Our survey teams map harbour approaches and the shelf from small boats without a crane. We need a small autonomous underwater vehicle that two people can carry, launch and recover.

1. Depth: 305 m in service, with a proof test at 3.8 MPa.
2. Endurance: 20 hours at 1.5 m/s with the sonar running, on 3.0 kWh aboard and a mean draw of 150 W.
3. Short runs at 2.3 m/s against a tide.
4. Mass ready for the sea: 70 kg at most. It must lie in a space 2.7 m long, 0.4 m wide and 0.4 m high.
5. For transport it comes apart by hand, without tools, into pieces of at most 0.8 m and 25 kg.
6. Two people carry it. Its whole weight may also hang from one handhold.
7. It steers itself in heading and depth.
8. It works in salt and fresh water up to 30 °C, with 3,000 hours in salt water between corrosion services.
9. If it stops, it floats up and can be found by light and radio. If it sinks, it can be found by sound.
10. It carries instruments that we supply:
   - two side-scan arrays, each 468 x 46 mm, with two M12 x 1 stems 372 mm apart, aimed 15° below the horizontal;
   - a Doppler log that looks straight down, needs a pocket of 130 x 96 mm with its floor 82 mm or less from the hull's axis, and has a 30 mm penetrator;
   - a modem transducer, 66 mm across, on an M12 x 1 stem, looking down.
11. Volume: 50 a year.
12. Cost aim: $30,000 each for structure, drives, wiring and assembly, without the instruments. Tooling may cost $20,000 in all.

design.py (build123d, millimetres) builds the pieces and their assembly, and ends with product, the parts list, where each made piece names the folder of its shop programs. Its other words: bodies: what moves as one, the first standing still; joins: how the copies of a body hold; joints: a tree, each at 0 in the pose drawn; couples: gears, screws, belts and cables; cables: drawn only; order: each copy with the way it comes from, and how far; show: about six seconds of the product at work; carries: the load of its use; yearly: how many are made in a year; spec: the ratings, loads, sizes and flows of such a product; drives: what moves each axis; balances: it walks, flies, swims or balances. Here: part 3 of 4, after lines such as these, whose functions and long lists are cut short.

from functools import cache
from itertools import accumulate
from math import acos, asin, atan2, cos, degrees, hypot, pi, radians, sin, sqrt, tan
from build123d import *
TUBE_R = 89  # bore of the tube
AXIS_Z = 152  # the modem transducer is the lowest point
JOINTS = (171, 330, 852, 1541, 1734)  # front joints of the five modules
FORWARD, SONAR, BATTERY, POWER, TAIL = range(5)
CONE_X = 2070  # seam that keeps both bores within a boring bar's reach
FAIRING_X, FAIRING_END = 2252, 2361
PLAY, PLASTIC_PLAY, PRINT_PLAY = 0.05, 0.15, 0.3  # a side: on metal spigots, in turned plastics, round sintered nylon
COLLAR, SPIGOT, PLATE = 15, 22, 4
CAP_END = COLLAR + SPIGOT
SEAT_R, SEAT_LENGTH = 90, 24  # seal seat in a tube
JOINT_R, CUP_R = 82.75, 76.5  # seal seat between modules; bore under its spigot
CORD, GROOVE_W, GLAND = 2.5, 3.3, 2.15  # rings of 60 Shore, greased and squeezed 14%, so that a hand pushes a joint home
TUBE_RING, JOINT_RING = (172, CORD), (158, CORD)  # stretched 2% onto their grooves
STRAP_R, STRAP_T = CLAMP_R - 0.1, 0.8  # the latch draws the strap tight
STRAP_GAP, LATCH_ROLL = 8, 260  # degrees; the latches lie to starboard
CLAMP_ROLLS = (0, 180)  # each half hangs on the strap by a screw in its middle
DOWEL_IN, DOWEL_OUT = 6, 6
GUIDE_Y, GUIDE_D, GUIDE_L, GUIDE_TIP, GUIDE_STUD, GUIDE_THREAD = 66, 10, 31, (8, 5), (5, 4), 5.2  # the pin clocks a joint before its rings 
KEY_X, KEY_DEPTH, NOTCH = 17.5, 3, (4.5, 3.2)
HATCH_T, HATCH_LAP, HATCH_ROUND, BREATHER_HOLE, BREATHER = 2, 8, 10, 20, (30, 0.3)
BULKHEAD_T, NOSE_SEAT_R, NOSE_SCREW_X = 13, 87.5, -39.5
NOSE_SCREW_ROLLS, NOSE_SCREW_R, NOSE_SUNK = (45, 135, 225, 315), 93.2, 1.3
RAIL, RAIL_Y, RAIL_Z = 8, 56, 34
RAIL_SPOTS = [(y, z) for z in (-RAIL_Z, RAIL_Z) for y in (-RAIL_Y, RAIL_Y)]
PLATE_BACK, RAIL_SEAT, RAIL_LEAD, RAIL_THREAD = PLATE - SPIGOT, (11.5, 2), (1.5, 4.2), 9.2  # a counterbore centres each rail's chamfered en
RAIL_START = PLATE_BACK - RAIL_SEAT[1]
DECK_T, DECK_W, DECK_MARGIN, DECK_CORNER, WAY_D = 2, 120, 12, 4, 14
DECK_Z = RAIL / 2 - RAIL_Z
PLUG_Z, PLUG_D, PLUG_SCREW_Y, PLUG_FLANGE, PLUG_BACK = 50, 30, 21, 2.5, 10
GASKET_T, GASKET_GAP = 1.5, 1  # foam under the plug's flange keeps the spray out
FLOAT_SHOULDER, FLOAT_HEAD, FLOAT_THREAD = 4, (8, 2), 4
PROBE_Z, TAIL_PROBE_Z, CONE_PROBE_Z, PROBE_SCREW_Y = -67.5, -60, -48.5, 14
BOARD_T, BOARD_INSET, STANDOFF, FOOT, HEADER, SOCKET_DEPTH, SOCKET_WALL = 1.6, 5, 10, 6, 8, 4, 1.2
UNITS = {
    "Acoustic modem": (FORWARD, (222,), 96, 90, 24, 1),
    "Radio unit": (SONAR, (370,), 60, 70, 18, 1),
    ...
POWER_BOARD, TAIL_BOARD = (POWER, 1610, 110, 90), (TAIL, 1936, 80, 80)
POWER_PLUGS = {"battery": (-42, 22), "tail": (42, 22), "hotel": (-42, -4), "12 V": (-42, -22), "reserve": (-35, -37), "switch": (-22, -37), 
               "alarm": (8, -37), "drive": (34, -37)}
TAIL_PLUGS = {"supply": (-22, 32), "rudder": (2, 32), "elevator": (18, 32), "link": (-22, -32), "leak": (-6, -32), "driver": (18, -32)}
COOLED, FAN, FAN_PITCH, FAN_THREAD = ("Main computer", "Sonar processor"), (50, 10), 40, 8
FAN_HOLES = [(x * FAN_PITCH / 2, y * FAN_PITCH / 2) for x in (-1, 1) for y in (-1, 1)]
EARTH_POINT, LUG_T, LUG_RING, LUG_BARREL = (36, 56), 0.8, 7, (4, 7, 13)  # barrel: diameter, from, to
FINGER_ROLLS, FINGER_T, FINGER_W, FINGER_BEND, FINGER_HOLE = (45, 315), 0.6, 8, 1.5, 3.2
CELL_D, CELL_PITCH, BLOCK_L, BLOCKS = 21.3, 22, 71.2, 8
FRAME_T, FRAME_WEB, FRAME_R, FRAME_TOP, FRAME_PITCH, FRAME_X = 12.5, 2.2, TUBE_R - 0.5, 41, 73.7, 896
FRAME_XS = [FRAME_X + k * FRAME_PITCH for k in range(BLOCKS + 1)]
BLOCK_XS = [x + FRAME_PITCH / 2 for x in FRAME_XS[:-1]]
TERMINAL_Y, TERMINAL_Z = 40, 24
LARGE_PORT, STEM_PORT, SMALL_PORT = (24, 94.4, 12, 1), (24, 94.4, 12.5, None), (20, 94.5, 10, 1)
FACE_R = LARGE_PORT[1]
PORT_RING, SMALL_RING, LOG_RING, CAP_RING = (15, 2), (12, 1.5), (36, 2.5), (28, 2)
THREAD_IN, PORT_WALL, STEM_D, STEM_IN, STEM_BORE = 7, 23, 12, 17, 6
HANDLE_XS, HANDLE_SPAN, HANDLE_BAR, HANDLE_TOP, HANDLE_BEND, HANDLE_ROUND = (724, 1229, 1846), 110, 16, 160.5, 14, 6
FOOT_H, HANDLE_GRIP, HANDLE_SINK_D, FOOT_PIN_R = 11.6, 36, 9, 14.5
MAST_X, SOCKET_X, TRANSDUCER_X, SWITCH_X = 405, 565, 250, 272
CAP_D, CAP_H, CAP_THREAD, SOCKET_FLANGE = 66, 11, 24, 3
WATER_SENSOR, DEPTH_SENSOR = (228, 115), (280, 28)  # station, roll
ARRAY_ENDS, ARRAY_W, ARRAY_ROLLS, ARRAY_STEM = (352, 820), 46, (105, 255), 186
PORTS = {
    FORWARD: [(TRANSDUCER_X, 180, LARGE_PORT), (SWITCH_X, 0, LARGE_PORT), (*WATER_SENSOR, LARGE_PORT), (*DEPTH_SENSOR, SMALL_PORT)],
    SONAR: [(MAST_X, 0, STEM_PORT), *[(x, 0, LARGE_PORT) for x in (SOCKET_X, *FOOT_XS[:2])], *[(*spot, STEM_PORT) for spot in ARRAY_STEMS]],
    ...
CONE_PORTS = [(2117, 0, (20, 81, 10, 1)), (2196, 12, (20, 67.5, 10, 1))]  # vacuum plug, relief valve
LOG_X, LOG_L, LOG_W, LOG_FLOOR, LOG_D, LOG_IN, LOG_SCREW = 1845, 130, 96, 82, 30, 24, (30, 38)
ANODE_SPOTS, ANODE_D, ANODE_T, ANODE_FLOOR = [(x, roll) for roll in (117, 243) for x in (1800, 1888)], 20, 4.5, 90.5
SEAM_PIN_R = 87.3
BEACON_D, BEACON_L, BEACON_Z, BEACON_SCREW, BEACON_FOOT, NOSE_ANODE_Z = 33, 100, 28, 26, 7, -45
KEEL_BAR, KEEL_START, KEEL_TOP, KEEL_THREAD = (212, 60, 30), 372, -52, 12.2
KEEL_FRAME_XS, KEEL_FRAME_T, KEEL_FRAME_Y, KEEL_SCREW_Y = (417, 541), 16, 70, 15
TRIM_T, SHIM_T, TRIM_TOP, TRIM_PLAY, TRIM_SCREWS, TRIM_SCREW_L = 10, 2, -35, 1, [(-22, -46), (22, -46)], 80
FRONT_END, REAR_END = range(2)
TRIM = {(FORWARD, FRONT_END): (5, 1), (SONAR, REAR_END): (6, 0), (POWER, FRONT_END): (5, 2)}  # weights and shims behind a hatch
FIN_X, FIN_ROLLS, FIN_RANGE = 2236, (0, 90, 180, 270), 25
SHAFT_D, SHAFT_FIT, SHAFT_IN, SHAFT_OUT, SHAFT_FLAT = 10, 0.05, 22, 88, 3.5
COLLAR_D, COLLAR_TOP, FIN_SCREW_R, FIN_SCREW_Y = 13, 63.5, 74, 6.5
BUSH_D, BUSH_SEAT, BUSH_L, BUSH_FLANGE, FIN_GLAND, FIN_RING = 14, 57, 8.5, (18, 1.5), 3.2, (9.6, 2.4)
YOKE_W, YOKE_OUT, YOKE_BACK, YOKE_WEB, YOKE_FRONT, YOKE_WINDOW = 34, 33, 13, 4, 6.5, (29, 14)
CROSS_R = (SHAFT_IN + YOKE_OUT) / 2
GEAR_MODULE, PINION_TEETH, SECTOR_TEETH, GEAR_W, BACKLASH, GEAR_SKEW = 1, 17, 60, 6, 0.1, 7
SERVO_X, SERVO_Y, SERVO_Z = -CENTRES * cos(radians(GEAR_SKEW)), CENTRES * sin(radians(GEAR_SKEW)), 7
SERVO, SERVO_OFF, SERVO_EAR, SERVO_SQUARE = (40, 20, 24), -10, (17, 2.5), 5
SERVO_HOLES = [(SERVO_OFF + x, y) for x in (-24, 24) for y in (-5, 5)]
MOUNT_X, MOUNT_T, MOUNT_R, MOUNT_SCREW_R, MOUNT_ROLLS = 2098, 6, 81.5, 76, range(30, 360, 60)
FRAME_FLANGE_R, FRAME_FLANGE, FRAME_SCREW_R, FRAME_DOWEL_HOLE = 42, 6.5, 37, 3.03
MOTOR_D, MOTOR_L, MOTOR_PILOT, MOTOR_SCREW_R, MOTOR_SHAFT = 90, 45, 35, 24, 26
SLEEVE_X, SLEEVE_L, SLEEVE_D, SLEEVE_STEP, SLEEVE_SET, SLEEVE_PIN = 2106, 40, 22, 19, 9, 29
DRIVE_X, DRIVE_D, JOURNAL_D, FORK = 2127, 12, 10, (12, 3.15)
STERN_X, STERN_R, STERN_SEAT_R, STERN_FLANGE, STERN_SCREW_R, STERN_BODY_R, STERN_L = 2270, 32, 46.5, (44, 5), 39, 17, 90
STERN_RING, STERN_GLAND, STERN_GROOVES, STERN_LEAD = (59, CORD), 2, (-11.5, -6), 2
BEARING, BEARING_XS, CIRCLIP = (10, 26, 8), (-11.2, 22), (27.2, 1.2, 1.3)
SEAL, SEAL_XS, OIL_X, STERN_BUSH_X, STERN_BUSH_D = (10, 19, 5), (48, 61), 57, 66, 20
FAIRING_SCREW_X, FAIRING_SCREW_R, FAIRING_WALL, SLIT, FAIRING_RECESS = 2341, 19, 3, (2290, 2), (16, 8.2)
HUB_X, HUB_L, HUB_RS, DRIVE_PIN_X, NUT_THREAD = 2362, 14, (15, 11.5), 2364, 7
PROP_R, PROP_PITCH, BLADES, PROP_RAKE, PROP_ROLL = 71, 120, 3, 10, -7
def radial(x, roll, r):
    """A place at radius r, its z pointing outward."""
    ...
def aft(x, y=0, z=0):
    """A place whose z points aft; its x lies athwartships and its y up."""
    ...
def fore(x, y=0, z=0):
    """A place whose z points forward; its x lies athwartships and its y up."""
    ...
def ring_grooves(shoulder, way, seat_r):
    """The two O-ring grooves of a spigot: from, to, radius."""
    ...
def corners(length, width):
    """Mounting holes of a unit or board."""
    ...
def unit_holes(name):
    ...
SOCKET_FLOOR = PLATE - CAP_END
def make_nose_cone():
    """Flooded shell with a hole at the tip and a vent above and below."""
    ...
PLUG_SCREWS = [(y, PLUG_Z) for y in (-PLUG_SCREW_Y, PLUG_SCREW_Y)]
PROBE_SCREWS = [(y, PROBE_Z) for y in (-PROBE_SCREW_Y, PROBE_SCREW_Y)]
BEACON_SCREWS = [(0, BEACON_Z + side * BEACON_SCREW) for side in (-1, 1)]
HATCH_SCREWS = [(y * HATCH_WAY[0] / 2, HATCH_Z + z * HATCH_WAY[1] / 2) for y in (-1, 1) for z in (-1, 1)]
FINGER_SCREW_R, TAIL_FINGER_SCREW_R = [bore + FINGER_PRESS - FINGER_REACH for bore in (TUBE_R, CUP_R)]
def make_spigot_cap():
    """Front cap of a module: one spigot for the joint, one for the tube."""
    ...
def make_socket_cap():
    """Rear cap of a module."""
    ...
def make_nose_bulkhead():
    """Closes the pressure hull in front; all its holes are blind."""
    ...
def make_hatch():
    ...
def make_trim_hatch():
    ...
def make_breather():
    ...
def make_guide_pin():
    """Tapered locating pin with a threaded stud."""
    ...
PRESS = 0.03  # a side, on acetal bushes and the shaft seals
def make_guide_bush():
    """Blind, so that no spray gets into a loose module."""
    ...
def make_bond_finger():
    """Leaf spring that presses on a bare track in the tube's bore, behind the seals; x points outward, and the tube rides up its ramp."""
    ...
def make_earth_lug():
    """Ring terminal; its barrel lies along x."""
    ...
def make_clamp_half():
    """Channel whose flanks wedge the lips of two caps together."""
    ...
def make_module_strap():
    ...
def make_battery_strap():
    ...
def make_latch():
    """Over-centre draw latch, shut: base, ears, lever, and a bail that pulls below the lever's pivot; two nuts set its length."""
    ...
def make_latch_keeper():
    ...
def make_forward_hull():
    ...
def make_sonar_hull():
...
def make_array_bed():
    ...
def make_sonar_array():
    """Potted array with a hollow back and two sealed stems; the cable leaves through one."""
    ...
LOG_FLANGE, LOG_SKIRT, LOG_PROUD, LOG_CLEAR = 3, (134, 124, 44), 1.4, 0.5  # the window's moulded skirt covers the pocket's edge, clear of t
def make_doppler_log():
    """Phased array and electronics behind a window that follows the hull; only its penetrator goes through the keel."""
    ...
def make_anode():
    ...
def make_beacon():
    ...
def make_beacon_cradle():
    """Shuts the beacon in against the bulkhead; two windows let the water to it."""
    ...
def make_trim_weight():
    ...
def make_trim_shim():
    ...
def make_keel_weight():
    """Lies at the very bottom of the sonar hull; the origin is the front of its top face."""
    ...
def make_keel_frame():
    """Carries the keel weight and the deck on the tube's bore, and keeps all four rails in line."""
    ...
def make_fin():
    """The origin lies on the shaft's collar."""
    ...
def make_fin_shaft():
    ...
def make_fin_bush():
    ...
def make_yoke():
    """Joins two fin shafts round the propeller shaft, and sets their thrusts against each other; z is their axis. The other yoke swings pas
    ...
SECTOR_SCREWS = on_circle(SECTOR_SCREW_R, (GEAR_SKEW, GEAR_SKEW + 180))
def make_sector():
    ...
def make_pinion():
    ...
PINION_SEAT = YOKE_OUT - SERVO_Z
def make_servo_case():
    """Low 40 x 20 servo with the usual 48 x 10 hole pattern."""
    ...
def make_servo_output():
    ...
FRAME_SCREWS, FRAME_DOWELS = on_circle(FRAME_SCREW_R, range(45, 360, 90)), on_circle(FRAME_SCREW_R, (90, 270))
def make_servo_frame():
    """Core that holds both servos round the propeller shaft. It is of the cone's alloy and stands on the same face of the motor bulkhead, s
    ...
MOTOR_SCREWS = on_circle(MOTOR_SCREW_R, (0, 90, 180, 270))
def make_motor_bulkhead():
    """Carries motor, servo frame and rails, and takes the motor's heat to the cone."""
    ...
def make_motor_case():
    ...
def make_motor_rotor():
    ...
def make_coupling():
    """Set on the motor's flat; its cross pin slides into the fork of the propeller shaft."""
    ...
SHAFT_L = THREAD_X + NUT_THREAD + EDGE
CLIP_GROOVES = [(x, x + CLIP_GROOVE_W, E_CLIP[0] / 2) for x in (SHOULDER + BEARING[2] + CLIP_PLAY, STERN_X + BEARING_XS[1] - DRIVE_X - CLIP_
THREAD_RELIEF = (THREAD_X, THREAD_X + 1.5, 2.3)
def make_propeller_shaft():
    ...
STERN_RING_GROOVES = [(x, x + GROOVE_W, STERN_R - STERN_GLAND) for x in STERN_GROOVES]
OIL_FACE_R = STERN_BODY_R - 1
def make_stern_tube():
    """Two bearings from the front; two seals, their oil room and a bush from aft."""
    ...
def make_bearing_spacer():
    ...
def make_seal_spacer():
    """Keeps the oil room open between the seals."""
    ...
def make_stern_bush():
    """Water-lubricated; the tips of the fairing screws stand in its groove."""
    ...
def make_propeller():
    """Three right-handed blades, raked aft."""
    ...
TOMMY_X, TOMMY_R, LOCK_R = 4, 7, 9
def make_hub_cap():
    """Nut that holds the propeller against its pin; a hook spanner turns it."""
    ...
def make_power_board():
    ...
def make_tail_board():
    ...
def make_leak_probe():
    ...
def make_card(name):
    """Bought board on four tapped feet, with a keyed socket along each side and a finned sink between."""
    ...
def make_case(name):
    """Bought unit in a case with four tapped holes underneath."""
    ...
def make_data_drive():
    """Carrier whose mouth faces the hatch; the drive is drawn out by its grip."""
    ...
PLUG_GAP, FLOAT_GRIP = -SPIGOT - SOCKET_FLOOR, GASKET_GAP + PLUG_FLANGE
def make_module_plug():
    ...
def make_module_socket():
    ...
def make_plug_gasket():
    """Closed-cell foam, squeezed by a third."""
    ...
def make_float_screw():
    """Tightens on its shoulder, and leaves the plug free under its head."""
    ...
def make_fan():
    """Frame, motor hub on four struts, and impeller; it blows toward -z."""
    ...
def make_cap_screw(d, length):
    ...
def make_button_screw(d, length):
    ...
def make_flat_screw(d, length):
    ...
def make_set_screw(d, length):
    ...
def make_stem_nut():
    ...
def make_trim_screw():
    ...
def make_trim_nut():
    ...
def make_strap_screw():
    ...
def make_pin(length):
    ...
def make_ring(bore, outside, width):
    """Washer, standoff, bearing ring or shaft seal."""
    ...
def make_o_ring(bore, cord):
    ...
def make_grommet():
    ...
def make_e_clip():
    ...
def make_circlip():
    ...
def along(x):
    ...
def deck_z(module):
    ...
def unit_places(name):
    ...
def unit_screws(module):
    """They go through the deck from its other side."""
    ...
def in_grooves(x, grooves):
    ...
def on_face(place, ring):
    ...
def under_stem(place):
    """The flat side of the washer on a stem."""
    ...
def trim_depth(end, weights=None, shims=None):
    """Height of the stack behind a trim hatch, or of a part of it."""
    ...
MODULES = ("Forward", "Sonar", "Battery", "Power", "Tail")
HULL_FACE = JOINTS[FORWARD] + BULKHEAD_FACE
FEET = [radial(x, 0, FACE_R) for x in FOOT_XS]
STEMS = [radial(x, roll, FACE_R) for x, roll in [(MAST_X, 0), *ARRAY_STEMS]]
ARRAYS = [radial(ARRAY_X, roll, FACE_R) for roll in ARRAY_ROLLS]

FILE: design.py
LARGE_FITTINGS = [radial(x, roll, FACE_R) for x, roll in ((TRANSDUCER_X, 180), (SWITCH_X, 0), WATER_SENSOR, (SOCKET_X, 0))]
SMALL_FITTINGS = [radial(x, roll, port[1]) for x, roll, port in (PORTS[FORWARD][-1], *CONE_PORTS, PORTS[BATTERY][-1])]
LOG_SEAT = radial(LOG_X, 180, LOG_FLOOR)
ANODES = [*[radial(x, roll, ANODE_FLOOR) for x, roll in ANODE_SPOTS], fore(HULL_FACE, 0, NOSE_ANODE_Z)]
HATCHES = {(m, FRONT_END): fore(x - SPIGOT) for m, x in enumerate(JOINTS)} | {(m, REAR_END): aft(x + SOCKET_FLOOR) for m, x in enumerate(JOINTS[1:])}
PLAIN_HATCHES = [end for end in HATCHES if end not in TRIM]
PLUGS, SOCKETS = [fore(x - SPIGOT, 0, PLUG_Z) for x in JOINTS], [aft(x + SOCKET_FLOOR, 0, PLUG_Z) for x in JOINTS[1:]]
PROBES = [*[fore(x - CAP_END, 0, PROBE_Z) for x in JOINTS[1:]], fore(MOUNT_X, 0, TAIL_PROBE_Z), aft(MOUNT_X + MOUNT_T, 0, CONE_PROBE_Z)]
FINGER_SEATS = [*[(x - CAP_END, FINGER_SCREW_R) for x in JOINTS[1:]], (MOUNT_X, TAIL_FINGER_SCREW_R)]
FINGERS = [radial(x, roll, r) * Rot(0, -90, 0) for x, r in FINGER_SEATS for roll in FINGER_ROLLS]
LUGS = [at * Rot(0, 0, -90) for at in [aft(x + PLATE_BACK, *EARTH_POINT) for x in JOINTS] + [fore(x - CAP_END, *EARTH_POINT) for x in JOINTS[1:]]]
FANS = [unit_places(name)[0] * Pos(0, 0, UNITS[name][4]) for name in COOLED]
LATCHES = [along(x) * Rot(LATCH_ROLL, 0, 0) for x in JOINTS]
BOARD_POSTS = [Pos(x + dx, y, DECK_Z) for _, x, length, width in (POWER_BOARD, TAIL_BOARD) for dx, y in corners(length, width)]
FIN_AXES = [along(FIN_X) * Rot(roll, 0, 0) for roll in FIN_ROLLS]
SERVOS = [axis * Pos(SERVO_X, SERVO_Y, SERVO_Z) for axis in FIN_AXES[:2]]
OUTPUTS = [servo * Rot(0, 0, 180 / PINION_TEETH - GEAR_SKEW) for servo in SERVOS]  # a gap faces the sector
SECTORS = [axis * Pos(0, 0, YOKE_OUT) * Rot(0, 0, 180 - GEAR_SKEW) for axis in FIN_AXES[:2]]
MOUNT_BACK, SPUN = MOUNT_X + MOUNT_T, Rot(PROP_ROLL, 0, 0)

PLACES = {
    "Nose cone": [along(0)],
    "Nose bulkhead": [along(JOINTS[FORWARD])],
    "Nose screw": [radial(JOINTS[FORWARD] + NOSE_SCREW_X, roll, NOSE_SCREW_R) for roll in NOSE_SCREW_ROLLS],
    "Beacon": [Pos(HULL_FACE - BEACON_D / 2, 0, BEACON_Z) * Rot(90, 0, 0)],
    "Beacon cradle": [fore(HULL_FACE, 0, BEACON_Z)],
    "Beacon screw": [fore(HULL_FACE - BEACON_FOOT, y, z) for y, z in BEACON_SCREWS],
    **{f"{name} hull": [along(x)] for name, x in zip(MODULES, JOINTS)},
    **{f"{name} rail": [Pos(x + RAIL_START, y, z) for y, z in RAIL_SPOTS] for name, x in zip(MODULES, JOINTS)},
    **{f"{name} deck": [Pos(deck_ends(m)[0], 0, deck_z(m))] for m, name in enumerate(MODULES)},
    **{name: unit_places(name) for name in UNITS},
    "Spigot cap": [along(x) for x in JOINTS],
    "Socket cap": [along(x) for x in JOINTS[1:]],
    "Tube ring": [at for x in JOINTS for at in in_grooves(x, ring_grooves(COLLAR, 1, SEAT_R))] + [at for x in JOINTS[1:] for at in in_grooves(x, ring_grooves(-COLLAR, -1, SEAT_R))],
    "Joint ring": [at for x in JOINTS for at in in_grooves(x, ring_grooves(0, -1, JOINT_R))] + in_grooves(CONE_X, ring_grooves(0, 1, JOINT_R)),
    "Guide pin": [aft(x + SOCKET_FLOOR, GUIDE_Y) for x in JOINTS],
    "Guide bush": [fore(x - SPIGOT, GUIDE_Y) for x in JOINTS],
    "Dowel": [aft(CONE_X - DOWEL_IN, 0, SEAM_PIN_R), fore(MOUNT_BACK + DOWEL_IN, *MOUNT_DOWEL), *[aft(MOUNT_X, y, z) for y, z in FRAME_DOWELS]],
    "Key pin": [radial(x, 0, SEAT_R - PLAY - KEY_DEPTH) for x in [*[x + KEY_X for x in JOINTS], *[x - KEY_X for x in JOINTS[1:]]]],
    "Hatch": [HATCHES[end] for end in PLAIN_HATCHES],
    "Trim hatch": [HATCHES[end] for end in TRIM],
    "Breather": [*HATCHES.values()],
    "Hatch screw": [at * Pos(y, z, HATCH_T) for at in HATCHES.values() for y, z in HATCH_SCREWS],
    "Trim weight": [HATCHES[end] * Pos(0, 0, -trim_depth(end, k + 1, 0)) for end in TRIM for k in range(TRIM[end][0])],
    "Trim shim": [HATCHES[end] * Pos(0, 0, -trim_depth(end, shims=k + 1)) for end in TRIM for k in range(TRIM[end][1])],
    "Trim screw": [HATCHES[end] * Pos(y, z, HATCH_T) for end in TRIM for y, z in TRIM_SCREWS],
    "Trim nut": [HATCHES[end] * Pos(y, z, -trim_depth(end)) * Rot(180, 0, 0) for end in TRIM for y, z in TRIM_SCREWS],
    "Keel weight": [Pos(KEEL_START, 0, KEEL_TOP)],
    "Keel frame": [along(x) for x in KEEL_FRAME_XS],
    "Keel screw": [Pos(x, y, DECK_Z + DECK_T) for x, y in KEEL_SCREWS],
    "Module plug": PLUGS,
    "Module socket": SOCKETS,
    "Plug gasket": [at * Pos(0, 0, (GASKET_GAP - GASKET_T) / 2) for at in PLUGS],
    "Float screw": [at * Pos(y, 0, FLOAT_GRIP) for at in PLUGS for y, _ in PLUG_SCREWS],
    "Connector screw": [at * Pos(y, 0, PLUG_FLANGE) for at in SOCKETS for y, _ in PLUG_SCREWS],
    "Bond finger": FINGERS,
    "Finger screw": [at * Pos(0, 0, FINGER_T) for at in FINGERS],
    "Earth lug": LUGS,
    "Earth screw": [at * Pos(0, 0, LUG_T) for at in LUGS],
    "Fan": FANS,
    "Fan screw": [at * Pos(x, y, FAN[1]) for at in FANS for x, y in FAN_HOLES],
    "Leak probe": PROBES,
    "Probe screw": [at * Pos(y, 0, BOARD_T) for at in PROBES for y, _ in PROBE_SCREWS],
    "Rail screw": [fore(x - SPIGOT, y, z) for x in JOINTS for y, z in RAIL_SPOTS] + [aft(x + SOCKET_FLOOR, y, z) for x in JOINTS[1:] for y, z in RAIL_SPOTS],
    "Tail rail screw": [aft(MOUNT_BACK, y, z) for y, z in RAIL_SPOTS],
    "Deck screw": [Pos(x, y, DECK_Z + DECK_T) for m in (FORWARD, SONAR, POWER, TAIL) for x in deck_screws(m) for y in (-RAIL_Y, RAIL_Y)],
    "Battery deck screw": [Pos(x, y, FRAME_TOP + DECK_T) for x in deck_screws(BATTERY) for y in (-RAIL_Y, RAIL_Y)],
    "Unit screw": [at for m in range(len(MODULES)) for at in unit_screws(m)],
    "Power board": [Pos(POWER_BOARD[1], 0, DECK_Z + STANDOFF)],
    "Tail board": [Pos(TAIL_BOARD[1], 0, DECK_Z + STANDOFF)],
    "Standoff": BOARD_POSTS,
    "Board screw": [at * Pos(0, 0, STANDOFF + BOARD_T) for at in BOARD_POSTS],
    "Cell frame": [along(x) for x in FRAME_XS],
    "Cell block": [along(x) for x in BLOCK_XS],
    "Clamp half": [along(x) * Rot(roll, 0, 0) for x in JOINTS for roll in CLAMP_ROLLS],
    "Strap screw": [radial(x, roll, STRAP_R + STRAP_T) for x in JOINTS for roll in CLAMP_ROLLS],
    "Module strap": [LATCHES[m] for m in (FORWARD, SONAR, TAIL)],
    "Battery strap": [LATCHES[m] for m in (BATTERY, POWER)],
    "Latch": LATCHES,
    "Latch keeper": LATCHES,
    "Handle foot": FEET,
    "Handle": [radial(x, 0, FACE_R + FOOT_H) for x in HANDLE_XS],
    "Handle screw": [at * Pos(0, 0, FOOT_H + HANDLE_GRIP) for at in FEET],
    "Port ring": [on_face(at, PORT_RING) for at in FEET + STEMS + LARGE_FITTINGS],
    "Small port ring": [on_face(at, SMALL_RING) for at in SMALL_FITTINGS],
    "Mast": STEMS[:1],
    "Mast bed": STEMS[:1],
    "Mast stem": STEMS[:1],
    "Antenna": [STEMS[0] * Pos(MAST_HEAD_X, 0, POCKET_FLOOR + ANTENNA_FEET)],
    "Potting": STEMS[:1],
    "Stem washer": [under_stem(at) for at in STEMS],
    "Stem nut": [under_stem(at) * Rot(180, 0, 0) for at in STEMS],
    "Sonar array": ARRAYS,
    "Array bed": ARRAYS,
    "Transducer": LARGE_FITTINGS[:1],
    "Transducer saddle": LARGE_FITTINGS[:1],
    "Power switch": LARGE_FITTINGS[1:2],
    "Water sensor": LARGE_FITTINGS[2:3],
    "Service socket": LARGE_FITTINGS[3:],
    "Port cap": [LARGE_FITTINGS[3] * Pos(0, 0, SOCKET_FLANGE)],
    "Cap ring": [on_face(LARGE_FITTINGS[3] * Pos(0, 0, SOCKET_FLANGE), CAP_RING)],
    "Depth sensor": SMALL_FITTINGS[:1],
    "Vacuum plug": SMALL_FITTINGS[1:2],
    "Relief valve": SMALL_FITTINGS[2:],
    "Doppler log": [LOG_SEAT],
    "Log ring": [on_face(LOG_SEAT, LOG_RING)],
    "Log screw": [LOG_SEAT * Pos(x, y, LOG_FLANGE) for x, y in LOG_SCREWS],
    "Anode": ANODES,

    "Anode screw": [at * Pos(0, 0, ANODE_T) for at in ANODES],
    "Tail cone": [along(CONE_X)],
    "Tail fairing": [along(FAIRING_X)],
    "Fairing screw": [radial(FAIRING_SCREW_X, roll, FAIRING_SCREW_R) for roll in (90, 270)],
    "Top fin": [FIN_AXES[0] * Pos(0, 0, COLLAR_TOP)],
    "Fin": [axis * Pos(0, 0, COLLAR_TOP) for axis in FIN_AXES[1:]],
    "Fin screw": [axis * Pos(0, FIN_SCREW_Y, FIN_SCREW_R) * Rot(-90, 0, 0) for axis in FIN_AXES],
    "Fin shaft": [axis * Pos(0, 0, SHAFT_IN) for axis in FIN_AXES],
    "Fin bush": [axis * Pos(0, 0, BUSH_SEAT) for axis in FIN_AXES],
    "Fin seal": [axis * Pos(0, 0, GLAND_FLOOR + FIN_GLAND / 2) for axis in FIN_AXES],
    "Cross screw": [axis * aft(YOKE_FRONT, 0, CROSS_R) for axis in FIN_AXES],
    "Yoke": [FIN_AXES[0], FIN_AXES[1] * Rot(0, 0, 180)],
    "Sector": SECTORS,
    "Sector screw": [at * Pos(x, y, GEAR_W) for at in SECTORS for x, y in SECTOR_SCREWS],
    "Servo case": SERVOS,
    "Servo output": OUTPUTS,
    "Servo screw": [at * Pos(x, y, sum(SERVO_EAR)) for at in SERVOS for x, y in SERVO_HOLES],
    "Pinion": [at * Pos(0, 0, PINION_SEAT) for at in OUTPUTS],
    "Pinion washer": [at * Pos(0, 0, PINION_SEAT + GEAR_W) for at in OUTPUTS],
    "Pinion screw": [at * Pos(0, 0, PINION_SEAT + GEAR_W + 0.5) for at in OUTPUTS],
    "Servo frame": [along(MOUNT_BACK)],
    "Frame screw": [aft(MOUNT_BACK + FRAME_FLANGE, y, z) for y, z in FRAME_SCREWS],
    "Motor bulkhead": [along(MOUNT_X)],
    "Bulkhead screw": [fore(MOUNT_X, y, z) for y, z in MOUNT_SCREWS],
    "Motor case": [aft(MOUNT_X)],
    "Motor rotor": [SPUN * aft(MOUNT_X)],
    "Motor screw": [aft(MOUNT_BACK, y, z) for y, z in MOTOR_SCREWS],
    "Coupling": [SPUN * along(SLEEVE_X)],
    "Set screw": [radial(SLEEVE_X + SLEEVE_SET, PROP_ROLL, JOURNAL_D / 2 + 5.5)],
    "Drive pin": [radial(SLEEVE_X + SLEEVE_PIN, PROP_ROLL + 90, -10), radial(DRIVE_PIN_X, PROP_ROLL, -10)],
    "Propeller shaft": [SPUN * along(DRIVE_X)],
    "Stern tube": [along(STERN_X)],
    "Stern ring": in_grooves(STERN_X, STERN_RING_GROOVES),
    "Stern screw": [aft(STERN_X + STERN_FLANGE[1], y, z) for y, z in STERN_SCREWS],
    "Oil screw": [radial(STERN_X + OIL_X, 0, OIL_FACE_R)],
    "Bearing outer ring": [aft(STERN_X + x) for x in BEARING_XS],
    "Bearing inner ring": [aft(STERN_X + x) for x in BEARING_XS],
    "Bearing spacer": [along(STERN_X + BEARING_XS[0] + BEARING[2])],
    "Circlip": [fore(STERN_X + BEARING_XS[0])],
    "Shaft clip": [aft(DRIVE_X + x) for x, *_ in CLIP_GROOVES],
    "Shaft seal": [aft(STERN_X + x) for x in SEAL_XS],
    "Seal spacer": [along(STERN_X + SEAL_XS[0] + SEAL[2])],
    "Stern bush": [along(STERN_X + STERN_BUSH_X)],
    "Propeller": [SPUN * along(HUB_X)],
    "Hub cap": [along(HUB_X + HUB_L)],
    "Lock screw": [radial(HUB_X + HUB_L + TOMMY_X, 90, LOCK_R)],
    "Grommet": [Pos(x, TERMINAL_Y, FRAME_TOP) for x in BLOCK_XS],
}


def placed(name):
    """Places of a piece's copies above the floor."""
    return [Pos(0, 0, AXIS_Z) * at for at in PLACES[name]]


if __name__ == "__main__":
    assembly = Compound(children=[
        *[at * make_nose_cone() for at in placed("Nose cone")],  # Nose cone
        *[at * make_nose_bulkhead() for at in placed("Nose bulkhead")],  # Nose bulkhead
        *[at * make_flat_screw(4, 16) for at in placed("Nose screw")],  # Nose screw
        *[at * make_beacon() for at in placed("Beacon")],  # Beacon
        *[at * make_beacon_cradle() for at in placed("Beacon cradle")],  # Beacon cradle
        *[at * make_cap_screw(4, 12) for at in placed("Beacon screw")],  # Beacon screw
        *[at * make_forward_hull() for at in placed("Forward hull")],  # Forward hull
        *[at * make_sonar_hull() for at in placed("Sonar hull")],  # Sonar hull
        *[at * make_battery_hull() for at in placed("Battery hull")],  # Battery hull
        *[at * make_power_hull() for at in placed("Power hull")],  # Power hull
        *[at * make_tail_hull() for at in placed("Tail hull")],  # Tail hull
        *[at * make_forward_rail() for at in placed("Forward rail")],  # Forward rail
        *[at * make_sonar_rail() for at in placed("Sonar rail")],  # Sonar rail
        *[at * make_battery_rail() for at in placed("Battery rail")],  # Battery rail
        *[at * make_power_rail() for at in placed("Power rail")],  # Power rail
        *[at * make_tail_rail() for at in placed("Tail rail")],  # Tail rail
        *[at * make_forward_deck() for at in placed("Forward deck")],  # Forward deck
        *[at * make_sonar_deck() for at in placed("Sonar deck")],  # Sonar deck
        *[at * make_battery_deck() for at in placed("Battery deck")],  # Battery deck
        *[at * make_power_deck() for at in placed("Power deck")],  # Power deck
        *[at * make_tail_deck() for at in placed("Tail deck")],  # Tail deck
        *[at * make_card("Acoustic modem") for at in placed("Acoustic modem")],  # Acoustic modem
        *[at * make_card("Radio unit") for at in placed("Radio unit")],  # Radio unit
        *[at * make_card("Sonar processor") for at in placed("Sonar processor")],  # Sonar processor
        *[at * make_card("Main computer") for at in placed("Main computer")],  # Main computer
        *[at * make_card("Ethernet switch") for at in placed("Ethernet switch")],  # Ethernet switch
        *[at * make_case("Reserve battery") for at in placed("Reserve battery")],  # Reserve battery
        *[at * make_card("Battery manager") for at in placed("Battery manager")],  # Battery manager
        *[at * make_data_drive() for at in placed("Data drive")],  # Data drive
        *[at * make_case("Desiccant") for at in placed("Desiccant")],  # Desiccant
        *[at * make_case("Inertial unit") for at in placed("Inertial unit")],  # Inertial unit
        *[at * make_card("Motor driver") for at in placed("Motor driver")],  # Motor driver
        *[at * make_spigot_cap() for at in placed("Spigot cap")],  # Spigot cap
        *[at * make_socket_cap() for at in placed("Socket cap")],  # Socket cap
        *[at * make_o_ring(2 * (SEAT_R - GLAND), CORD) for at in placed("Tube ring")],  # Tube ring
        *[at * make_o_ring(2 * (JOINT_R - GLAND), CORD) for at in placed("Joint ring")],  # Joint ring
        *[at * make_guide_pin() for at in placed("Guide pin")],  # Guide pin
        *[at * make_guide_bush() for at in placed("Guide bush")],  # Guide bush
        *[at * make_pin(DOWEL_IN + DOWEL_OUT) for at in placed("Dowel")],  # Dowel
        *[at * make_pin(8) for at in placed("Key pin")],  # Key pin
        *[at * make_hatch() for at in placed("Hatch")],  # Hatch
        *[at * make_trim_hatch() for at in placed("Trim hatch")],  # Trim hatch
        *[at * make_breather() for at in placed("Breather")],  # Breather
        *[at * make_button_screw(3, 6) for at in placed("Hatch screw")],  # Hatch screw
        *[at * make_trim_weight() for at in placed("Trim weight")],  # Trim weight
        *[at * make_trim_shim() for at in placed("Trim shim")],  # Trim shim
        *[at * make_trim_screw() for at in placed("Trim screw")],  # Trim screw
        *[at * make_trim_nut() for at in placed("Trim nut")],  # Trim nut
        *[at * make_keel_weight() for at in placed("Keel weight")],  # Keel weight
        *[at * make_keel_frame() for at in placed("Keel frame")],  # Keel frame
        *[at * make_cap_screw(5, 35) for at in placed("Keel screw")],  # Keel screw
        *[at * make_module_plug() for at in placed("Module plug")],  # Module plug
        *[at * make_module_socket() for at in placed("Module socket")],  # Module socket
        *[at * make_plug_gasket() for at in placed("Plug gasket")],  # Plug gasket
        *[at * make_float_screw() for at in placed("Float screw")],  # Float screw
        *[at * make_button_screw(3, 6) for at in placed("Connector screw")],  # Connector screw
        *[at * make_bond_finger() for at in placed("Bond finger")],  # Bond finger
        *[at * make_cap_screw(3, 5) for at in placed("Finger screw")],  # Finger screw
        *[at * make_earth_lug() for at in placed("Earth lug")],  # Earth lug
        *[at * make_cap_screw(3, 5) for at in placed("Earth screw")],  # Earth screw
        *[at * make_fan() for at in placed("Fan")],  # Fan
        *[at * make_cap_screw(3, 16) for at in placed("Fan screw")],  # Fan screw
        *[at * make_leak_probe() for at in placed("Leak probe")],  # Leak probe
        *[at * make_button_screw(3, 5) for at in placed("Probe screw")],  # Probe screw
        *[at * make_cap_screw(4, 10) for at in placed("Rail screw")],  # Rail screw
        *[at * make_cap_screw(4, 12) for at in placed("Tail rail screw")],  # Tail rail screw
        *[at * make_cap_screw(3, 8) for at in placed("Deck screw")],  # Deck screw
        *[at * make_cap_screw(3, 12) for at in placed("Battery deck screw")],  # Battery deck screw
        *[at * make_cap_screw(3, 6) for at in placed("Unit screw")],  # Unit screw
        *[at * make_power_board() for at in placed("Power board")],  # Power board
        *[at * make_tail_board() for at in placed("Tail board")],  # Tail board
        *[at * make_ring(3, 4.2, STANDOFF) for at in placed("Standoff")],  # Standoff
        *[at * make_cap_screw(3, 6) for at in placed("Board screw")],  # Board screw
        *[at * make_cell_frame() for at in placed("Cell frame")],  # Cell frame
        *[at * make_cell_block() for at in placed("Cell block")],  # Cell block
        *[at * make_clamp_half() for at in placed("Clamp half")],  # Clamp half
        *[at * make_strap_screw() for at in placed("Strap screw")],  # Strap screw
        *[at * make_module_strap() for at in placed("Module strap")],  # Module strap
        *[at * make_battery_strap() for at in placed("Battery strap")],  # Battery strap
        *[at * make_latch() for at in placed("Latch")],  # Latch
        *[at * make_latch_keeper() for at in placed("Latch keeper")],  # Latch keeper
        *[at * make_handle_foot() for at in placed("Handle foot")],  # Handle foot
        *[at * make_handle() for at in placed("Handle")],  # Handle
        *[at * make_cap_screw(5, 45) for at in placed("Handle screw")],  # Handle screw
        *[at * make_o_ring(*PORT_RING) for at in placed("Port ring")],  # Port ring
        *[at * make_o_ring(*SMALL_RING) for at in placed("Small port ring")],  # Small port ring
        *[at * make_mast() for at in placed("Mast")],  # Mast
        *[at * make_mast_bed() for at in placed("Mast bed")],  # Mast bed
        *[at * make_mast_stem() for at in placed("Mast stem")],  # Mast stem
        *[at * make_antenna() for at in placed("Antenna")],  # Antenna
        *[at * make_potting() for at in placed("Potting")],  # Potting
        *[at * make_stem_washer() for at in placed("Stem washer")],  # Stem washer
        *[at * make_stem_nut() for at in placed("Stem nut")],  # Stem nut
        *[at * make_sonar_array() for at in placed("Sonar array")],  # Sonar array
        *[at * make_array_bed() for at in placed("Array bed")],  # Array bed
        *[at * make_transducer() for at in placed("Transducer")],  # Transducer
        *[at * make_transducer_saddle() for at in placed("Transducer saddle")],  # Transducer saddle
        *[at * make_power_switch() for at in placed("Power switch")],  # Power switch
        *[at * make_water_sensor() for at in placed("Water sensor")],  # Water sensor
        *[at * make_service_socket() for at in placed("Service socket")],  # Service socket
        *[at * make_port_cap() for at in placed("Port cap")],  # Port cap
        *[at * make_o_ring(*CAP_RING) for at in placed("Cap ring")],  # Cap ring
        *[at * make_small_fitting() for at in placed("Depth sensor")],  # Depth sensor
        *[at * make_vacuum_plug() for at in placed("Vacuum plug")],  # Vacuum plug
        *[at * make_small_fitting() for at in placed("Relief valve")],  # Relief valve
        *[at * make_doppler_log() for at in placed("Doppler log")],  # Doppler log
        *[at * make_o_ring(*LOG_RING) for at in placed("Log ring")],  # Log ring
        *[at * make_button_screw(4, 10) for at in placed("Log screw")],  # Log screw
        *[at * make_anode() for at in placed("Anode")],  # Anode
        *[at * make_flat_screw(4, 10) for at in placed("Anode screw")],  # Anode screw
        *[at * make_tail_cone() for at in placed("Tail cone")],  # Tail cone
        *[at * make_tail_fairing() for at in placed("Tail fairing")],  # Tail fairing
        *[at * make_button_screw(4, 10) for at in placed("Fairing screw")],  # Fairing screw
        *[at * make_fin() for at in placed("Top fin")],  # Top fin
        *[at * make_fin() for at in placed("Fin")],  # Fin
        *[at * make_flat_screw(3, 10) for at in placed("Fin screw")],  # Fin screw
        *[at * make_fin_shaft() for at in placed("Fin shaft")],  # Fin shaft
        *[at * make_fin_bush() for at in placed("Fin bush")],  # Fin bush
        *[at * make_o_ring(*FIN_RING) for at in placed("Fin seal")],  # Fin seal
        *[at * make_cap_screw(3, 12) for at in placed("Cross screw")],  # Cross screw
        *[at * make_yoke() for at in placed("Yoke")],  # Yoke
        *[at * make_sector() for at in placed("Sector")],  # Sector
        *[at * make_flat_screw(3, 12) for at in placed("Sector screw")],  # Sector screw
        *[at * make_servo_case() for at in placed("Servo case")],  # Servo case
        *[at * make_servo_output() for at in placed("Servo output")],  # Servo output
        *[at * make_cap_screw(3, 8) for at in placed("Servo screw")],  # Servo screw
        *[at * make_pinion() for at in placed("Pinion")],  # Pinion
        *[at * make_ring(3.2, 7, 0.5) for at in placed("Pinion washer")],  # Pinion washer
        *[at * make_button_screw(3, 6) for at in placed("Pinion screw")],  # Pinion screw
        *[at * make_servo_frame() for at in placed("Servo frame")],  # Servo frame
        *[at * make_cap_screw(4, 12) for at in placed("Frame screw")],  # Frame screw
        *[at * make_motor_bulkhead() for at in placed("Motor bulkhead")],  # Motor bulkhead
        *[at * make_cap_screw(4, 12) for at in placed("Bulkhead screw")],  # Bulkhead screw
        *[at * make_motor_case() for at in placed("Motor case")],  # Motor case
        *[at * make_motor_rotor() for at in placed("Motor rotor")],  # Motor rotor
        *[at * make_cap_screw(5, 12) for at in placed("Motor screw")],  # Motor screw
        *[at * make_coupling() for at in placed("Coupling")],  # Coupling
        *[at * make_set_screw(5, 6) for at in placed("Set screw")],  # Set screw
        *[at * make_pin(20) for at in placed("Drive pin")],  # Drive pin
        *[at * make_propeller_shaft() for at in placed("Propeller shaft")],  # Propeller shaft
        *[at * make_stern_tube() for at in placed("Stern tube")],  # Stern tube
        *[at * make_o_ring(2 * (STERN_R - STERN_GLAND), CORD) for at in placed("Stern ring")],  # Stern ring
        *[at * make_cap_screw(4, 12) for at in placed("Stern screw")],  # Stern screw
        *[at * make_button_screw(4, 6) for at in placed("Oil screw")],  # Oil screw
        *[at * make_ring(15.16, *BEARING[1:]) for at in placed("Bearing outer ring")],  # Bearing outer ring
        *[at * make_ring(BEARING[0], 15.1, BEARING[2]) for at in placed("Bearing inner ring")],  # Bearing inner ring
        *[at * make_bearing_spacer() for at in placed("Bearing spacer")],  # Bearing spacer
        *[at * make_circlip() for at in placed("Circlip")],  # Circlip
        *[at * make_e_clip() for at in placed("Shaft clip")],  # Shaft clip
        *[at * make_ring(SEAL[0], SEAL[1] + 2 * PRESS, SEAL[2]) for at in placed("Shaft seal")],  # Shaft seal
        *[at * make_seal_spacer() for at in placed("Seal spacer")],  # Seal spacer
        *[at * make_stern_bush() for at in placed("Stern bush")],  # Stern bush
        *[at * make_propeller() for at in placed("Propeller")],  # Propeller
        *[at * make_hub_cap() for at in placed("Hub cap")],  # Hub cap
        *[at * make_set_screw(3, 6) for at in placed("Lock screw")],  # Lock screw
        *[at * make_grommet() for at in placed("Grommet")],  # Grommet
    ])


# Pieces

ALUMINIUM, SHEET, STAINLESS, ACETAL, NYLON = "aluminium 6061-T6", "aluminium 5052-H32", "stainless steel 316", "acetal (POM)", "PA12"
YELLOW, DARK, RED, ANODISED = "#b4d022 paint", "#151b2b paint", "#d8382c paint", "#1c2233 anodised aluminium"
BRONZE, DARK_PLASTIC = "phosphor bronze", "#151b2b plastic"


def made(name, material, finish, **more):
    return {name: {"folder": name.lower().replace(" ", "_"), "material": material, "finish": finish, **more}}


def thread(male, d, pitch, start, end):
    return {"male": male, "d": d, "pitch": pitch, "from": list(start), "to": list(end)}


def bought(name, sold_as, finish, material, grams, threads=()):
    return {name: {"bought": sold_as, "finish": finish, "material": material, "grams": grams, **({"threads": list(threads)} if threads else {})}}


def unit(name, sold_as, finish, material, grams):
    height = UNITS[name][4]
    posts = [thread(False, 3, 0.5, (x, y, height), (x, y, height - FAN_THREAD)) for x, y in FAN_HOLES if name in COOLED]
    return bought(name, sold_as, finish, material, grams, [thread(False, 3, 0.5, (x, y, 0), (x, y, FOOT - 0.5)) for x, y in unit_holes(name)] + posts)


def stem(port):
    return thread(True, *port[2:], (0, 0, 0), (0, 0, -THREAD_IN))


def port_threads(module):
    spots = [(radial(x - JOINTS[module], roll, port[1]), port) for x, roll, port in PORTS[module] if port[3]]
    return [thread(False, *port[2:], at.position, (at * Pos(0, 0, TUBE_R - port[1])).position) for at, port in spots]


STANDARD = {
    "ISO4762 M3x5": ("Finger screw", "Earth screw"), "ISO4762 M3x16": ("Fan screw",),
    "ISO4762 M3x6": ("Unit screw", "Board screw"), "ISO4762 M3x8": ("Deck screw", "Servo screw"), "ISO4762 M3x12": ("Battery deck screw", "Cross screw"), "ISO4762 M4x10": ("Rail screw",),
    "ISO4762 M4x12": ("Beacon screw", "Tail rail screw", "Frame screw", "Bulkhead screw", "Stern screw"), "ISO4762 M5x12": ("Motor screw",), "ISO4762 M5x35": ("Keel screw",),
    "ISO4762 M5x45": ("Handle screw",), "ISO7380 M3x5": ("Probe screw",), "ISO7380 M3x6": ("Connector screw", "Hatch screw", "Pinion screw"), "ISO7380 M4x10": ("Fairing screw", "Log screw"),
    "ISO10642 M3x10": ("Fin screw",), "ISO10642 M3x12": ("Sector screw",), "ISO10642 M4x10": ("Anode screw",), "ISO10642 M4x16": ("Nose screw",), "ISO4026 M5x6": ("Set screw",),
    "ISO4026 M3x6": ("Lock screw",), f"ISO4017 M5x{TRIM_SCREW_L}": ("Trim screw",), "ISO7040 M5": ("Trim nut",),
    "ISO4035 M12x1": ("Stem nut",), "ISO7089 M3": ("Pinion washer",), "STANDOFF M3x10": ("Standoff",),
    "ISO2338 3x8": ("Key pin",), "ISO2338 3x12": ("Dowel",), "ISO2338 3x20": ("Drive pin",), "DIN6799 7": ("Shaft clip",), "BEARING 6000": ("Bearing outer ring", "Bearing inner ring"),
}
O_RINGS = {"Tube ring": TUBE_RING, "Joint ring": JOINT_RING, "Port ring": PORT_RING, "Small port ring": SMALL_RING, "Log ring": LOG_RING, "Cap ring": CAP_RING, "Fin seal": FIN_RING, "Stern ring": STERN_RING}
MOTOR = "flat brushless motor 90 mm, 24 V 270 W, 1.3 Nm at 2000 rpm, with Hall sensors"
SERVO_NAME = "low-profile brushless servo, 18 to 32 V 20 W, 1 Nm rated, 2.5 Nm peak, with absolute encoder"

PIECES = {
    **made("Nose cone", ACETAL, "#b4d022 plastic"),
    **made("Nose bulkhead", ALUMINIUM, ANODISED),
    **made("Trim weight", STAINLESS, "stainless steel"),
    **made("Trim shim", STAINLESS, "stainless steel"),
    **made("Keel weight", STAINLESS, "stainless steel"),
    **made("Keel frame", NYLON, "white plastic"),
    **made("Beacon cradle", NYLON, "black plastic"),
    **{k: v for m, name in enumerate(MODULES) for k, v in (made(f"{name} hull", ALUMINIUM, YELLOW, threads=port_threads(m)) | made(f"{name} rail", ALUMINIUM, "aluminium")
                                                           | made(f"{name} deck", SHEET, "aluminium")).items()},
    **made("Spigot cap", ALUMINIUM, ANODISED),
    **made("Socket cap", ALUMINIUM, ANODISED),
    **made("Hatch", SHEET, "aluminium"),
    **made("Trim hatch", SHEET, "aluminium"),
    **made("Guide bush", ACETAL, "white plastic"),
    **made("Plug gasket", "foam", "black rubber"),
    **made("Bond finger", BRONZE, "tin", flexible=True),
    **made("Clamp half", ALUMINIUM, ANODISED),
    **made("Module strap", STAINLESS, DARK, flexible=True),
    **made("Battery strap", STAINLESS, DARK, flexible=True),
    **made("Cell frame", "PC-ABS V0", "black plastic"),
    **made("Power board", "FR4", "green"),
    **made("Tail board", "FR4", "green"),
    **made("Leak probe", "FR4", "green"),
    **made("Handle", ALUMINIUM, ANODISED),
    **made("Handle foot", ALUMINIUM, ANODISED, threads=[thread(True, *LARGE_PORT[2:], (0, 0, FOOT_RELIEF[0]), (0, 0, -THREAD_IN))]),
    **made("Mast", NYLON, RED),
    **made("Mast stem", STAINLESS, "stainless steel"),
    **made("Stem washer", ALUMINIUM, "aluminium"),
    **made("Port cap", ACETAL, DARK_PLASTIC),
    **made("Transducer saddle", NYLON, DARK_PLASTIC),
    **made("Tail cone", ALUMINIUM, YELLOW),
    **made("Tail fairing", NYLON, YELLOW),
    **made("Fin", NYLON, DARK),
    "Top fin": {"folder": "fin", "material": NYLON, "finish": RED},
    **made("Fin shaft", STAINLESS, "stainless steel"),
    **made("Fin bush", ACETAL, "white plastic"),
    **made("Yoke", ALUMINIUM, "aluminium"),
    **made("Sector", STAINLESS, "stainless steel"),
    **made("Pinion", "brass C360", "brass"),
    **made("Servo frame", ALUMINIUM, "aluminium"),
    **made("Motor bulkhead", ALUMINIUM, "aluminium"),
    **made("Coupling", STAINLESS, "stainless steel"),
    **made("Propeller shaft", STAINLESS, "chrome", threads=[thread(True, 6, 1, (THREAD_RELIEF[1], 0, 0), (SHAFT_L, 0, 0))]),
    **made("Stern tube", ALUMINIUM, ANODISED),
    **made("Bearing spacer", ALUMINIUM, "aluminium"),
    **made("Seal spacer", ALUMINIUM, "aluminium"),
    **made("Stern bush", ACETAL, "white plastic"),
    **made("Propeller", NYLON, DARK),
    **made("Hub cap", ALUMINIUM, ANODISED, threads=[thread(False, 6, 1, (0, 0, 0), (NUT_THREAD + 1, 0, 0))]),
    **{name: {"bought": size, "material": STAINLESS, "finish": "stainless steel"} for size, names in STANDARD.items() for name in names},
    **{name: {"bought": f"ORING {bore:g}x{cord:g}", "material": "rubber NBR", "finish": "black rubber"} for name, (bore, cord) in O_RINGS.items()},
    **bought("Oil screw", "sealing screw M4x6 with captive O-ring", "stainless steel", STAINLESS, 1, [thread(True, 4, 0.7, (0, 0, 0), (0, 0, -6))]),
    **bought("Strap screw", "wafer-head socket screw M3x3, blackened", "blackened steel", STAINLESS, 0.3, [thread(True, 3, 0.5, (0, 0, 0), (0, 0, -3))]),
    **bought("Float screw", f"low-head shoulder screw M3, shoulder {FLOAT_SHOULDER}x{FLOAT_GRIP}", "stainless steel", STAINLESS, 1.3,
             [thread(True, 3, 0.5, (0, 0, -FLOAT_GRIP), (0, 0, -FLOAT_GRIP - FLOAT_THREAD))]),
    **bought("Earth lug", "crimp ring terminal M3 for 1.5 mm2, tinned", "tin", "copper", 0.6),
    **bought("Fan", "ball-bearing fan 50x50x10, 12 V 1.2 W, 20 m3/h", "black plastic", "PBT-GF30", 18),
    **bought("Guide pin", "tapered locating pin 10x31 with M5 stud", "stainless steel", STAINLESS, 18, [thread(True, GUIDE_STUD[0], 0.8, (0, 0, 0), (0, 0, -GUIDE_STUD[1]))]),
    **bought("Breather", "self-adhesive polyester breather membrane 30 mm, IP54", "white plastic", "PET", 0.2),
    "Circlip": {"bought": "circlip DIN 472 26x1.2", "material": "stainless spring steel 301", "finish": "stainless steel", "flexible": True},
    **bought("Grommet", "open grommet for a 14 mm hole in 2 mm sheet", "black rubber", "rubber EPDM", 0.7),
    **bought("Shaft seal", "spring-loaded PTFE rotary shaft seal 10x19x5, 50 bar", "black plastic", "PTFE", 2),
    **bought("Latch", "adjustable over-centre draw latch with safety catch, weld-on", DARK, STAINLESS, 26),
    **bought("Latch keeper", "keeper for draw latch, weld-on", DARK, STAINLESS, 5),
    **bought("Anode", "zinc button anode 20 mm", "zinc", "zinc", 9),
    **bought("Beacon", "underwater locator beacon 37.5 kHz, self-contained", "aluminium", ALUMINIUM, 190),
    **bought("Module plug", "float-mount blind-mate connector plug, 4 x 40 A and 24 signal contacts, IPX4", "black plastic", "PBT-GF30", 40),
    **bought("Module socket", "blind-mate connector socket, 4 x 40 A and 24 signal contacts, IPX4", "black plastic", "PBT-GF30", 40),
    **bought("Cell block", "lithium-ion battery block 7S3P 21700, 25.2 V 15 Ah 378 Wh, with protection, cell taps and thermistor", "#2f6fb5 plastic", "steel", 1490),
    **unit("Battery manager", "battery management board for four 7S blocks 25.2 V, with protection, balancing, gauge, CAN port, diode-blocked charge input and 30 A fuse", "green", "FR4", 120),
    **unit("Acoustic modem", "acoustic modem board 20 to 30 kHz with sensor inputs, 24 V 6 W", "green", "FR4", 220),
    **unit("Radio unit", "GNSS, 2.4 GHz and satellite radio board, 12 V 3 W, with switched change-over to a reserve input", "green", "FR4", 70),
    **unit("Sonar processor", "side-scan sonar processor board 900/1800 kHz, 24 V 15 W, with heat sink and 12 V fan output", "green", "FR4", 300),
    **unit("Main computer", "PC/104 single-board computer, 12 V 12 W, with CAN, analogue and digital inputs, heat sink and 12 V fan output", "green", "FR4", 280),
    **unit("Ethernet switch", "gigabit Ethernet switch board, 12 V 3 W", "green", "FR4", 90),
    **unit("Reserve battery", "NiMH reserve battery 12 V 0.9 Ah for strobe and radio", "black plastic", "ABS", 170),
    **unit("Data drive", "removable solid-state drive 1 TB in latched carrier, 12 V 3 W", "dark grey paint", ALUMINIUM, 140),
    **unit("Desiccant", "silica gel cartridge", "#d9772b plastic", "PC", 50),
    **unit("Inertial unit", "inertial navigation unit, 24 V 10 W", "#2f4f8f paint", ALUMINIUM, 650),
    **unit("Motor driver", "brushless motor driver board 10 to 50 V, 15 A rated, 30 A peak, with heat sink", "green", "FR4", 130),
    **bought("Antenna", "GNSS, satellite and 2.4 GHz antenna with LED strobe, 12 V 1 W", "light grey plastic", "FR4", 30),
    **bought("Potting", "clear polyurethane potting resin", "clear", "resin", 110),
    **bought("Mast bed", "polyurethane bedding resin, 40 Shore A", "black rubber", "resin", 2),
    **bought("Array bed", "polyurethane bedding resin, 40 Shore A", "black rubber", "resin", 18),
    **bought("Sonar array", "side-scan sonar array 900/1800 kHz", DARK_PLASTIC, "piezoceramic in polyurethane", 520,
             [thread(True, STEM_D, 1, (x, 0, 0), (x, 0, -STEM_IN)) for x in (-ARRAY_STEM, ARRAY_STEM)]),
    **bought("Transducer", "acoustic modem transducer 20 to 30 kHz", DARK_PLASTIC, "piezoceramic in polyurethane", 380, [stem(LARGE_PORT)]),
    **bought("Power switch", "magnetic on/off switch, two poles, 30 V 0.5 A", "#d8382c plastic", ACETAL, 12, [stem(LARGE_PORT)]),
    **bought("Water sensor", "conductivity and temperature sensor, 12 V", DARK_PLASTIC, ACETAL, 40, [stem(LARGE_PORT)]),
    **bought("Service socket", "wet-mate Ethernet and charging socket, 10 A", "titanium", "titanium grade 2", 30,
             [stem(LARGE_PORT), thread(True, CAP_THREAD, 1, (0, 0, SOCKET_FLANGE), (0, 0, SOCKET_FLANGE + 5.5))]),
    **bought("Depth sensor", "pressure sensor 40 bar, 12 V", DARK, "titanium grade 2", 10, [stem(SMALL_PORT)]),
    **bought("Vacuum plug", "vacuum port plug M10x1 with wing grip", DARK, "titanium grade 2", 13, [stem(SMALL_PORT)]),
    **bought("Relief valve", "pressure relief valve M10x1, 0.7 bar", "stainless steel", STAINLESS, 12, [stem(SMALL_PORT)]),
    **bought("Doppler log", "phased-array Doppler velocity log 300 kHz, 24 V 4 W", DARK_PLASTIC, "piezoceramic in polyurethane", 620),
    **bought("Motor case", MOTOR, "black paint", ALUMINIUM, 930, [thread(False, 5, 0.8, (x, y, 0), (x, y, -8)) for x, y in MOTOR_SCREWS]),
    **bought("Motor rotor", MOTOR, "steel", "steel", 50),
    **bought("Servo case", SERVO_NAME, "#2f9fb0 paint", ALUMINIUM, 56),
    **bought("Servo output", SERVO_NAME, "steel", "steel", 6, [thread(False, 3, 0.5, (0, 0, PINION_SEAT + GEAR_W - 0.2), (0, 0, PINION_SEAT + GEAR_W - 8))]),
}


def copies(name, first=0, count=None, step=1):
    """Names of a piece's copies, counted from 0."""
    return [f"{name}-{k + 1}" for k in range(first, len(PLACES[name]), step)][:count]


def between(name, start, end):
    """Names of the copies that lie between two stations."""
    return [f"{name}-{k + 1}" for k, at in enumerate(PLACES[name]) if start <= at.position.X < end]


def pairs(first, second, how):
    return [[a, b, how] for a, b in zip(first, second)]


def fin_pair(k):
    """All that swings with the rudders (0) or the elevators (1)."""
    return [*(["Top fin-1", "Fin-2"], ["Fin-1", "Fin-3"])[k], *[c for name in ("Fin shaft", "Fin screw", "Cross screw", "Yoke", "Sector") for c in copies(name, k, step=2)], *copies("Sector screw", 2 * k, 2)]


STRAPS = ["Module strap-1", "Module strap-2", "Battery strap-1", "Battery strap-2", "Module strap-3"]
BEDS = [*copies("Array bed"), "Mast bed-1"]
COVERS = dict(zip([*PLAIN_HATCHES, *TRIM], copies("Hatch") + copies("Trim hatch")))
BODIES = {
    "hull": ["Battery hull-1"],
    "rudder": fin_pair(0),
    "elevator": fin_pair(1),
    **{f"{name} pinion": [f"{piece}-{k}" for piece in ("Servo output", "Pinion", "Pinion washer", "Pinion screw")] for k, name in ((1, "rudder"), (2, "elevator"))},
    "propeller": [c for name in ("Propeller", "Hub cap", "Lock screw", "Propeller shaft", "Drive pin", "Shaft clip", "Bearing inner ring", "Coupling", "Set screw", "Motor rotor") for c in copies(name)],
}
# Screws, nuts and threaded fittings go in with medium threadlocker, which also keeps the sea out of the aluminium's threads; only the vacuum plug and the port cap are greased instead, for opening by hand
JOINS = [
    *pairs(copies("Dowel"), ["Tail hull-1", "Tail cone-1", *2 * ["Motor bulkhead-1"]], "press"),
    *pairs(copies("Key pin"), copies("Spigot cap") + copies("Socket cap"), "press"),
    *pairs(copies("Guide bush"), copies("Spigot cap"), "press"),
    *pairs(copies("Breather"), [COVERS[end] for end in HATCHES], "glue"),
    *pairs(copies("Standoff"), 4 * ["Power deck-1"] + 4 * ["Tail deck-1"], "press"),
    *pairs(copies("Latch"), STRAPS, "weld"),  # spot welds
    *pairs(copies("Latch keeper"), STRAPS, "weld"),
    *pairs(copies("Clamp half"), [s for s in STRAPS for _ in range(2)], "clamp"),
    *pairs(copies("Fin bush"), 4 * ["Tail cone-1"], "press"),
    *pairs(copies("Drive pin"), ["Coupling-1", "Propeller shaft-1"], "press"),
    *pairs(copies("Bearing inner ring"), 2 * ["Propeller shaft-1"], "press"),
    *pairs([*copies("Shaft seal"), "Stern bush-1"], 3 * ["Stern tube-1"], "press"),
    *pairs(BEDS, 3 * ["Sonar hull-1"], "glue"),
    *pairs([*copies("Sonar array"), "Mast-1"], BEDS, "glue"),
    ["Transducer saddle-1", "Forward hull-1", "glue"],
    ["Mast stem-1", "Mast-1", "glue"],
    *pairs(["Antenna-1", "Potting-1"], 2 * ["Mast-1"], "glue"),  # the resin is poured round the antenna and bonds both
]


# Cables

def lead(d, finish, *way):
    """A cable along straight runs, bent at 3.5 diameters round each corner."""
    points = [Vector(p) + (0, 0, AXIS_Z) for p in way]
    runs = [(b - a).normalized() for a, b in zip(points, points[1:])]
    through = [(points[0], runs[0])]
    for corner, before, after in zip(points[1:], runs, runs[1:]):
        reach = 3.5 * d * tan(radians(before.get_angle(after)) / 2)
        through += [(corner - before * reach, before), (corner + after * reach, after)] if reach > 0.1 else []
    through.append((points[-1], runs[-1]))
    return {"d": d, "finish": f"{finish} rubber", "through": [["hull", [round(v, 2) for v in p], [round(v, 3) for v in run]] for p, run in through]}

def front(module, y=0, z=0):
    """A contact on the back of a module's front connector."""
    return JOINTS[module] + PLATE_BACK + PLUG_BACK - SOCKET_DEPTH, y, PLUG_Z + z


def rear(module, y=0, z=0):
    return JOINTS[module + 1] - CAP_END - PLUG_BACK + SOCKET_DEPTH, y, PLUG_Z + z


def header(name, side, dx=0, k=0):
    """A place in a card's starboard (1) or port (-1) socket."""
    module, stations, _, width, *_ = UNITS[name]
    return stations[k] + dx, side * (width / 2 - BOARD_INSET), deck_z(module) + DECK_T + FOOT + BOARD_T + HEADER - SOCKET_DEPTH


def board_plug(pcb, plugs, name, dy=0):
    return pcb[1] + plugs[name][0], plugs[name][1] + dy, DECK_Z + STANDOFF + BOARD_T


def inner_end(place, depth=THREAD_IN):
    return tuple((place * Pos(0, 0, -depth)).position)


def feed(d, finish, contact, end):
    """From a module connector along the hull, then down onto a plug."""
    first = contact[0] + (11 if end[0] > contact[0] else -11)
    return lead(d, finish, contact, (first, *contact[1:]), (*end[:2], contact[2]), end)


def bridge(d, finish, start, end, z):
    """From one plug up to a height, across, and down onto another."""
    return lead(d, finish, start, (*start[:2], z), (*end[:2], z), end)


def trunk(module, finish, z=0):
    """From connector to connector; its sag is the slack for plugging it in through a hatch."""
    start, end = Vector(front(module, 0, z)), Vector(rear(module, 0, z))
    return lead(6, finish, start, start + (20, 0, 0), (start + end) / 2 - (0, 0, 24), end - (20, 0, 0), end)


def looped(d, finish, way, end, z):
    """Up beside the deck, over in a slack loop, and down into a card's socket."""
    return lead(d, finish, *way, (*way[-1][:2], z), (*end[:2], z), end)


def under_deck(start, side):
    """From a unit's flank out past the deck's edge."""
    return [start, (start[0], side * 68, start[2])]


def power_plug(name, dy=0):
    return board_plug(POWER_BOARD, POWER_PLUGS, name, dy)


def tail_plug(name):
    return board_plug(TAIL_BOARD, TAIL_PLUGS, name)


POLES, BOND_CONTACT = (("red", 1), ("black", -1)), (8, -9)
LOOM_Z, UNDER_Z, MOTOR_BACK = 70, -43, MOUNT_X - MOTOR_L
RESERVE_X, RESERVE_Y = UNITS["Reserve battery"][1][0], UNITS["Reserve battery"][3] / 2
DATA_X, DATA_Y = UNITS["Data drive"][1][0], UNITS["Data drive"][3] / 2


def block_leads(k):
    """Both poles, and a ten-core lead for the cell taps and the thermistor."""
    pack, place = divmod(k, BLOCKS // 2)
    x, y, z = header("Battery manager", 1, (-44, -8, 8, 44)[place], pack)
    taps = bridge(3, "grey", (BLOCK_XS[k] + 3, TERMINAL_Y, TERMINAL_Z), header("Battery manager", 1, (-34, -18, 18, 34)[place], pack), LOOM_Z - 3)
    return [taps, *[bridge(3, colour, (BLOCK_XS[k] - 1, TERMINAL_Y + 2 * pole, TERMINAL_Z), (x, y + 2 * pole, z), LOOM_Z) for colour, pole in POLES]]


def pack_leads(pack):
    runs = [(colour, header("Battery manager", -1, -20 * pole, pack), 2.5 * pole - 5 - 10 * pack, rear(BATTERY, 4 * pole - 3, 8 - 7 * pack)) for colour, pole in POLES]
    return [lead(4, colour, a, (*a[:2], LOOM_Z + 3), (a[0] + 30, lane, LOOM_Z + 3), (b[0] - 70, lane, LOOM_Z + 3), (b[0] - 14, *b[1:]), b) for colour, a, lane, b in runs]


def charge_lead(pack):
    start, end, lane = front(BATTERY, -7, 5 - 7 * pack), header("Battery manager", -1, -42, pack), -26 - 8 * pack
    return lead(4, "orange", start, (start[0] + 16, *start[1:]), (BLOCK_XS[0], lane, LOOM_Z + 3), (end[0] - 40, lane, LOOM_Z + 3), (*end[:2], LOOM_Z + 3), end)


def gauge_lead(pack):
    start, end, lane = front(BATTERY, 4 * pack - 2, -7), header("Battery manager", -1, -32, pack), -18 - 24 * pack
    return lead(3, "blue", start, (start[0] + 16, *start[1:]), (BLOCK_XS[0], lane, LOOM_Z), (end[0] - 40, lane, LOOM_Z), (*end[:2], LOOM_Z), end)
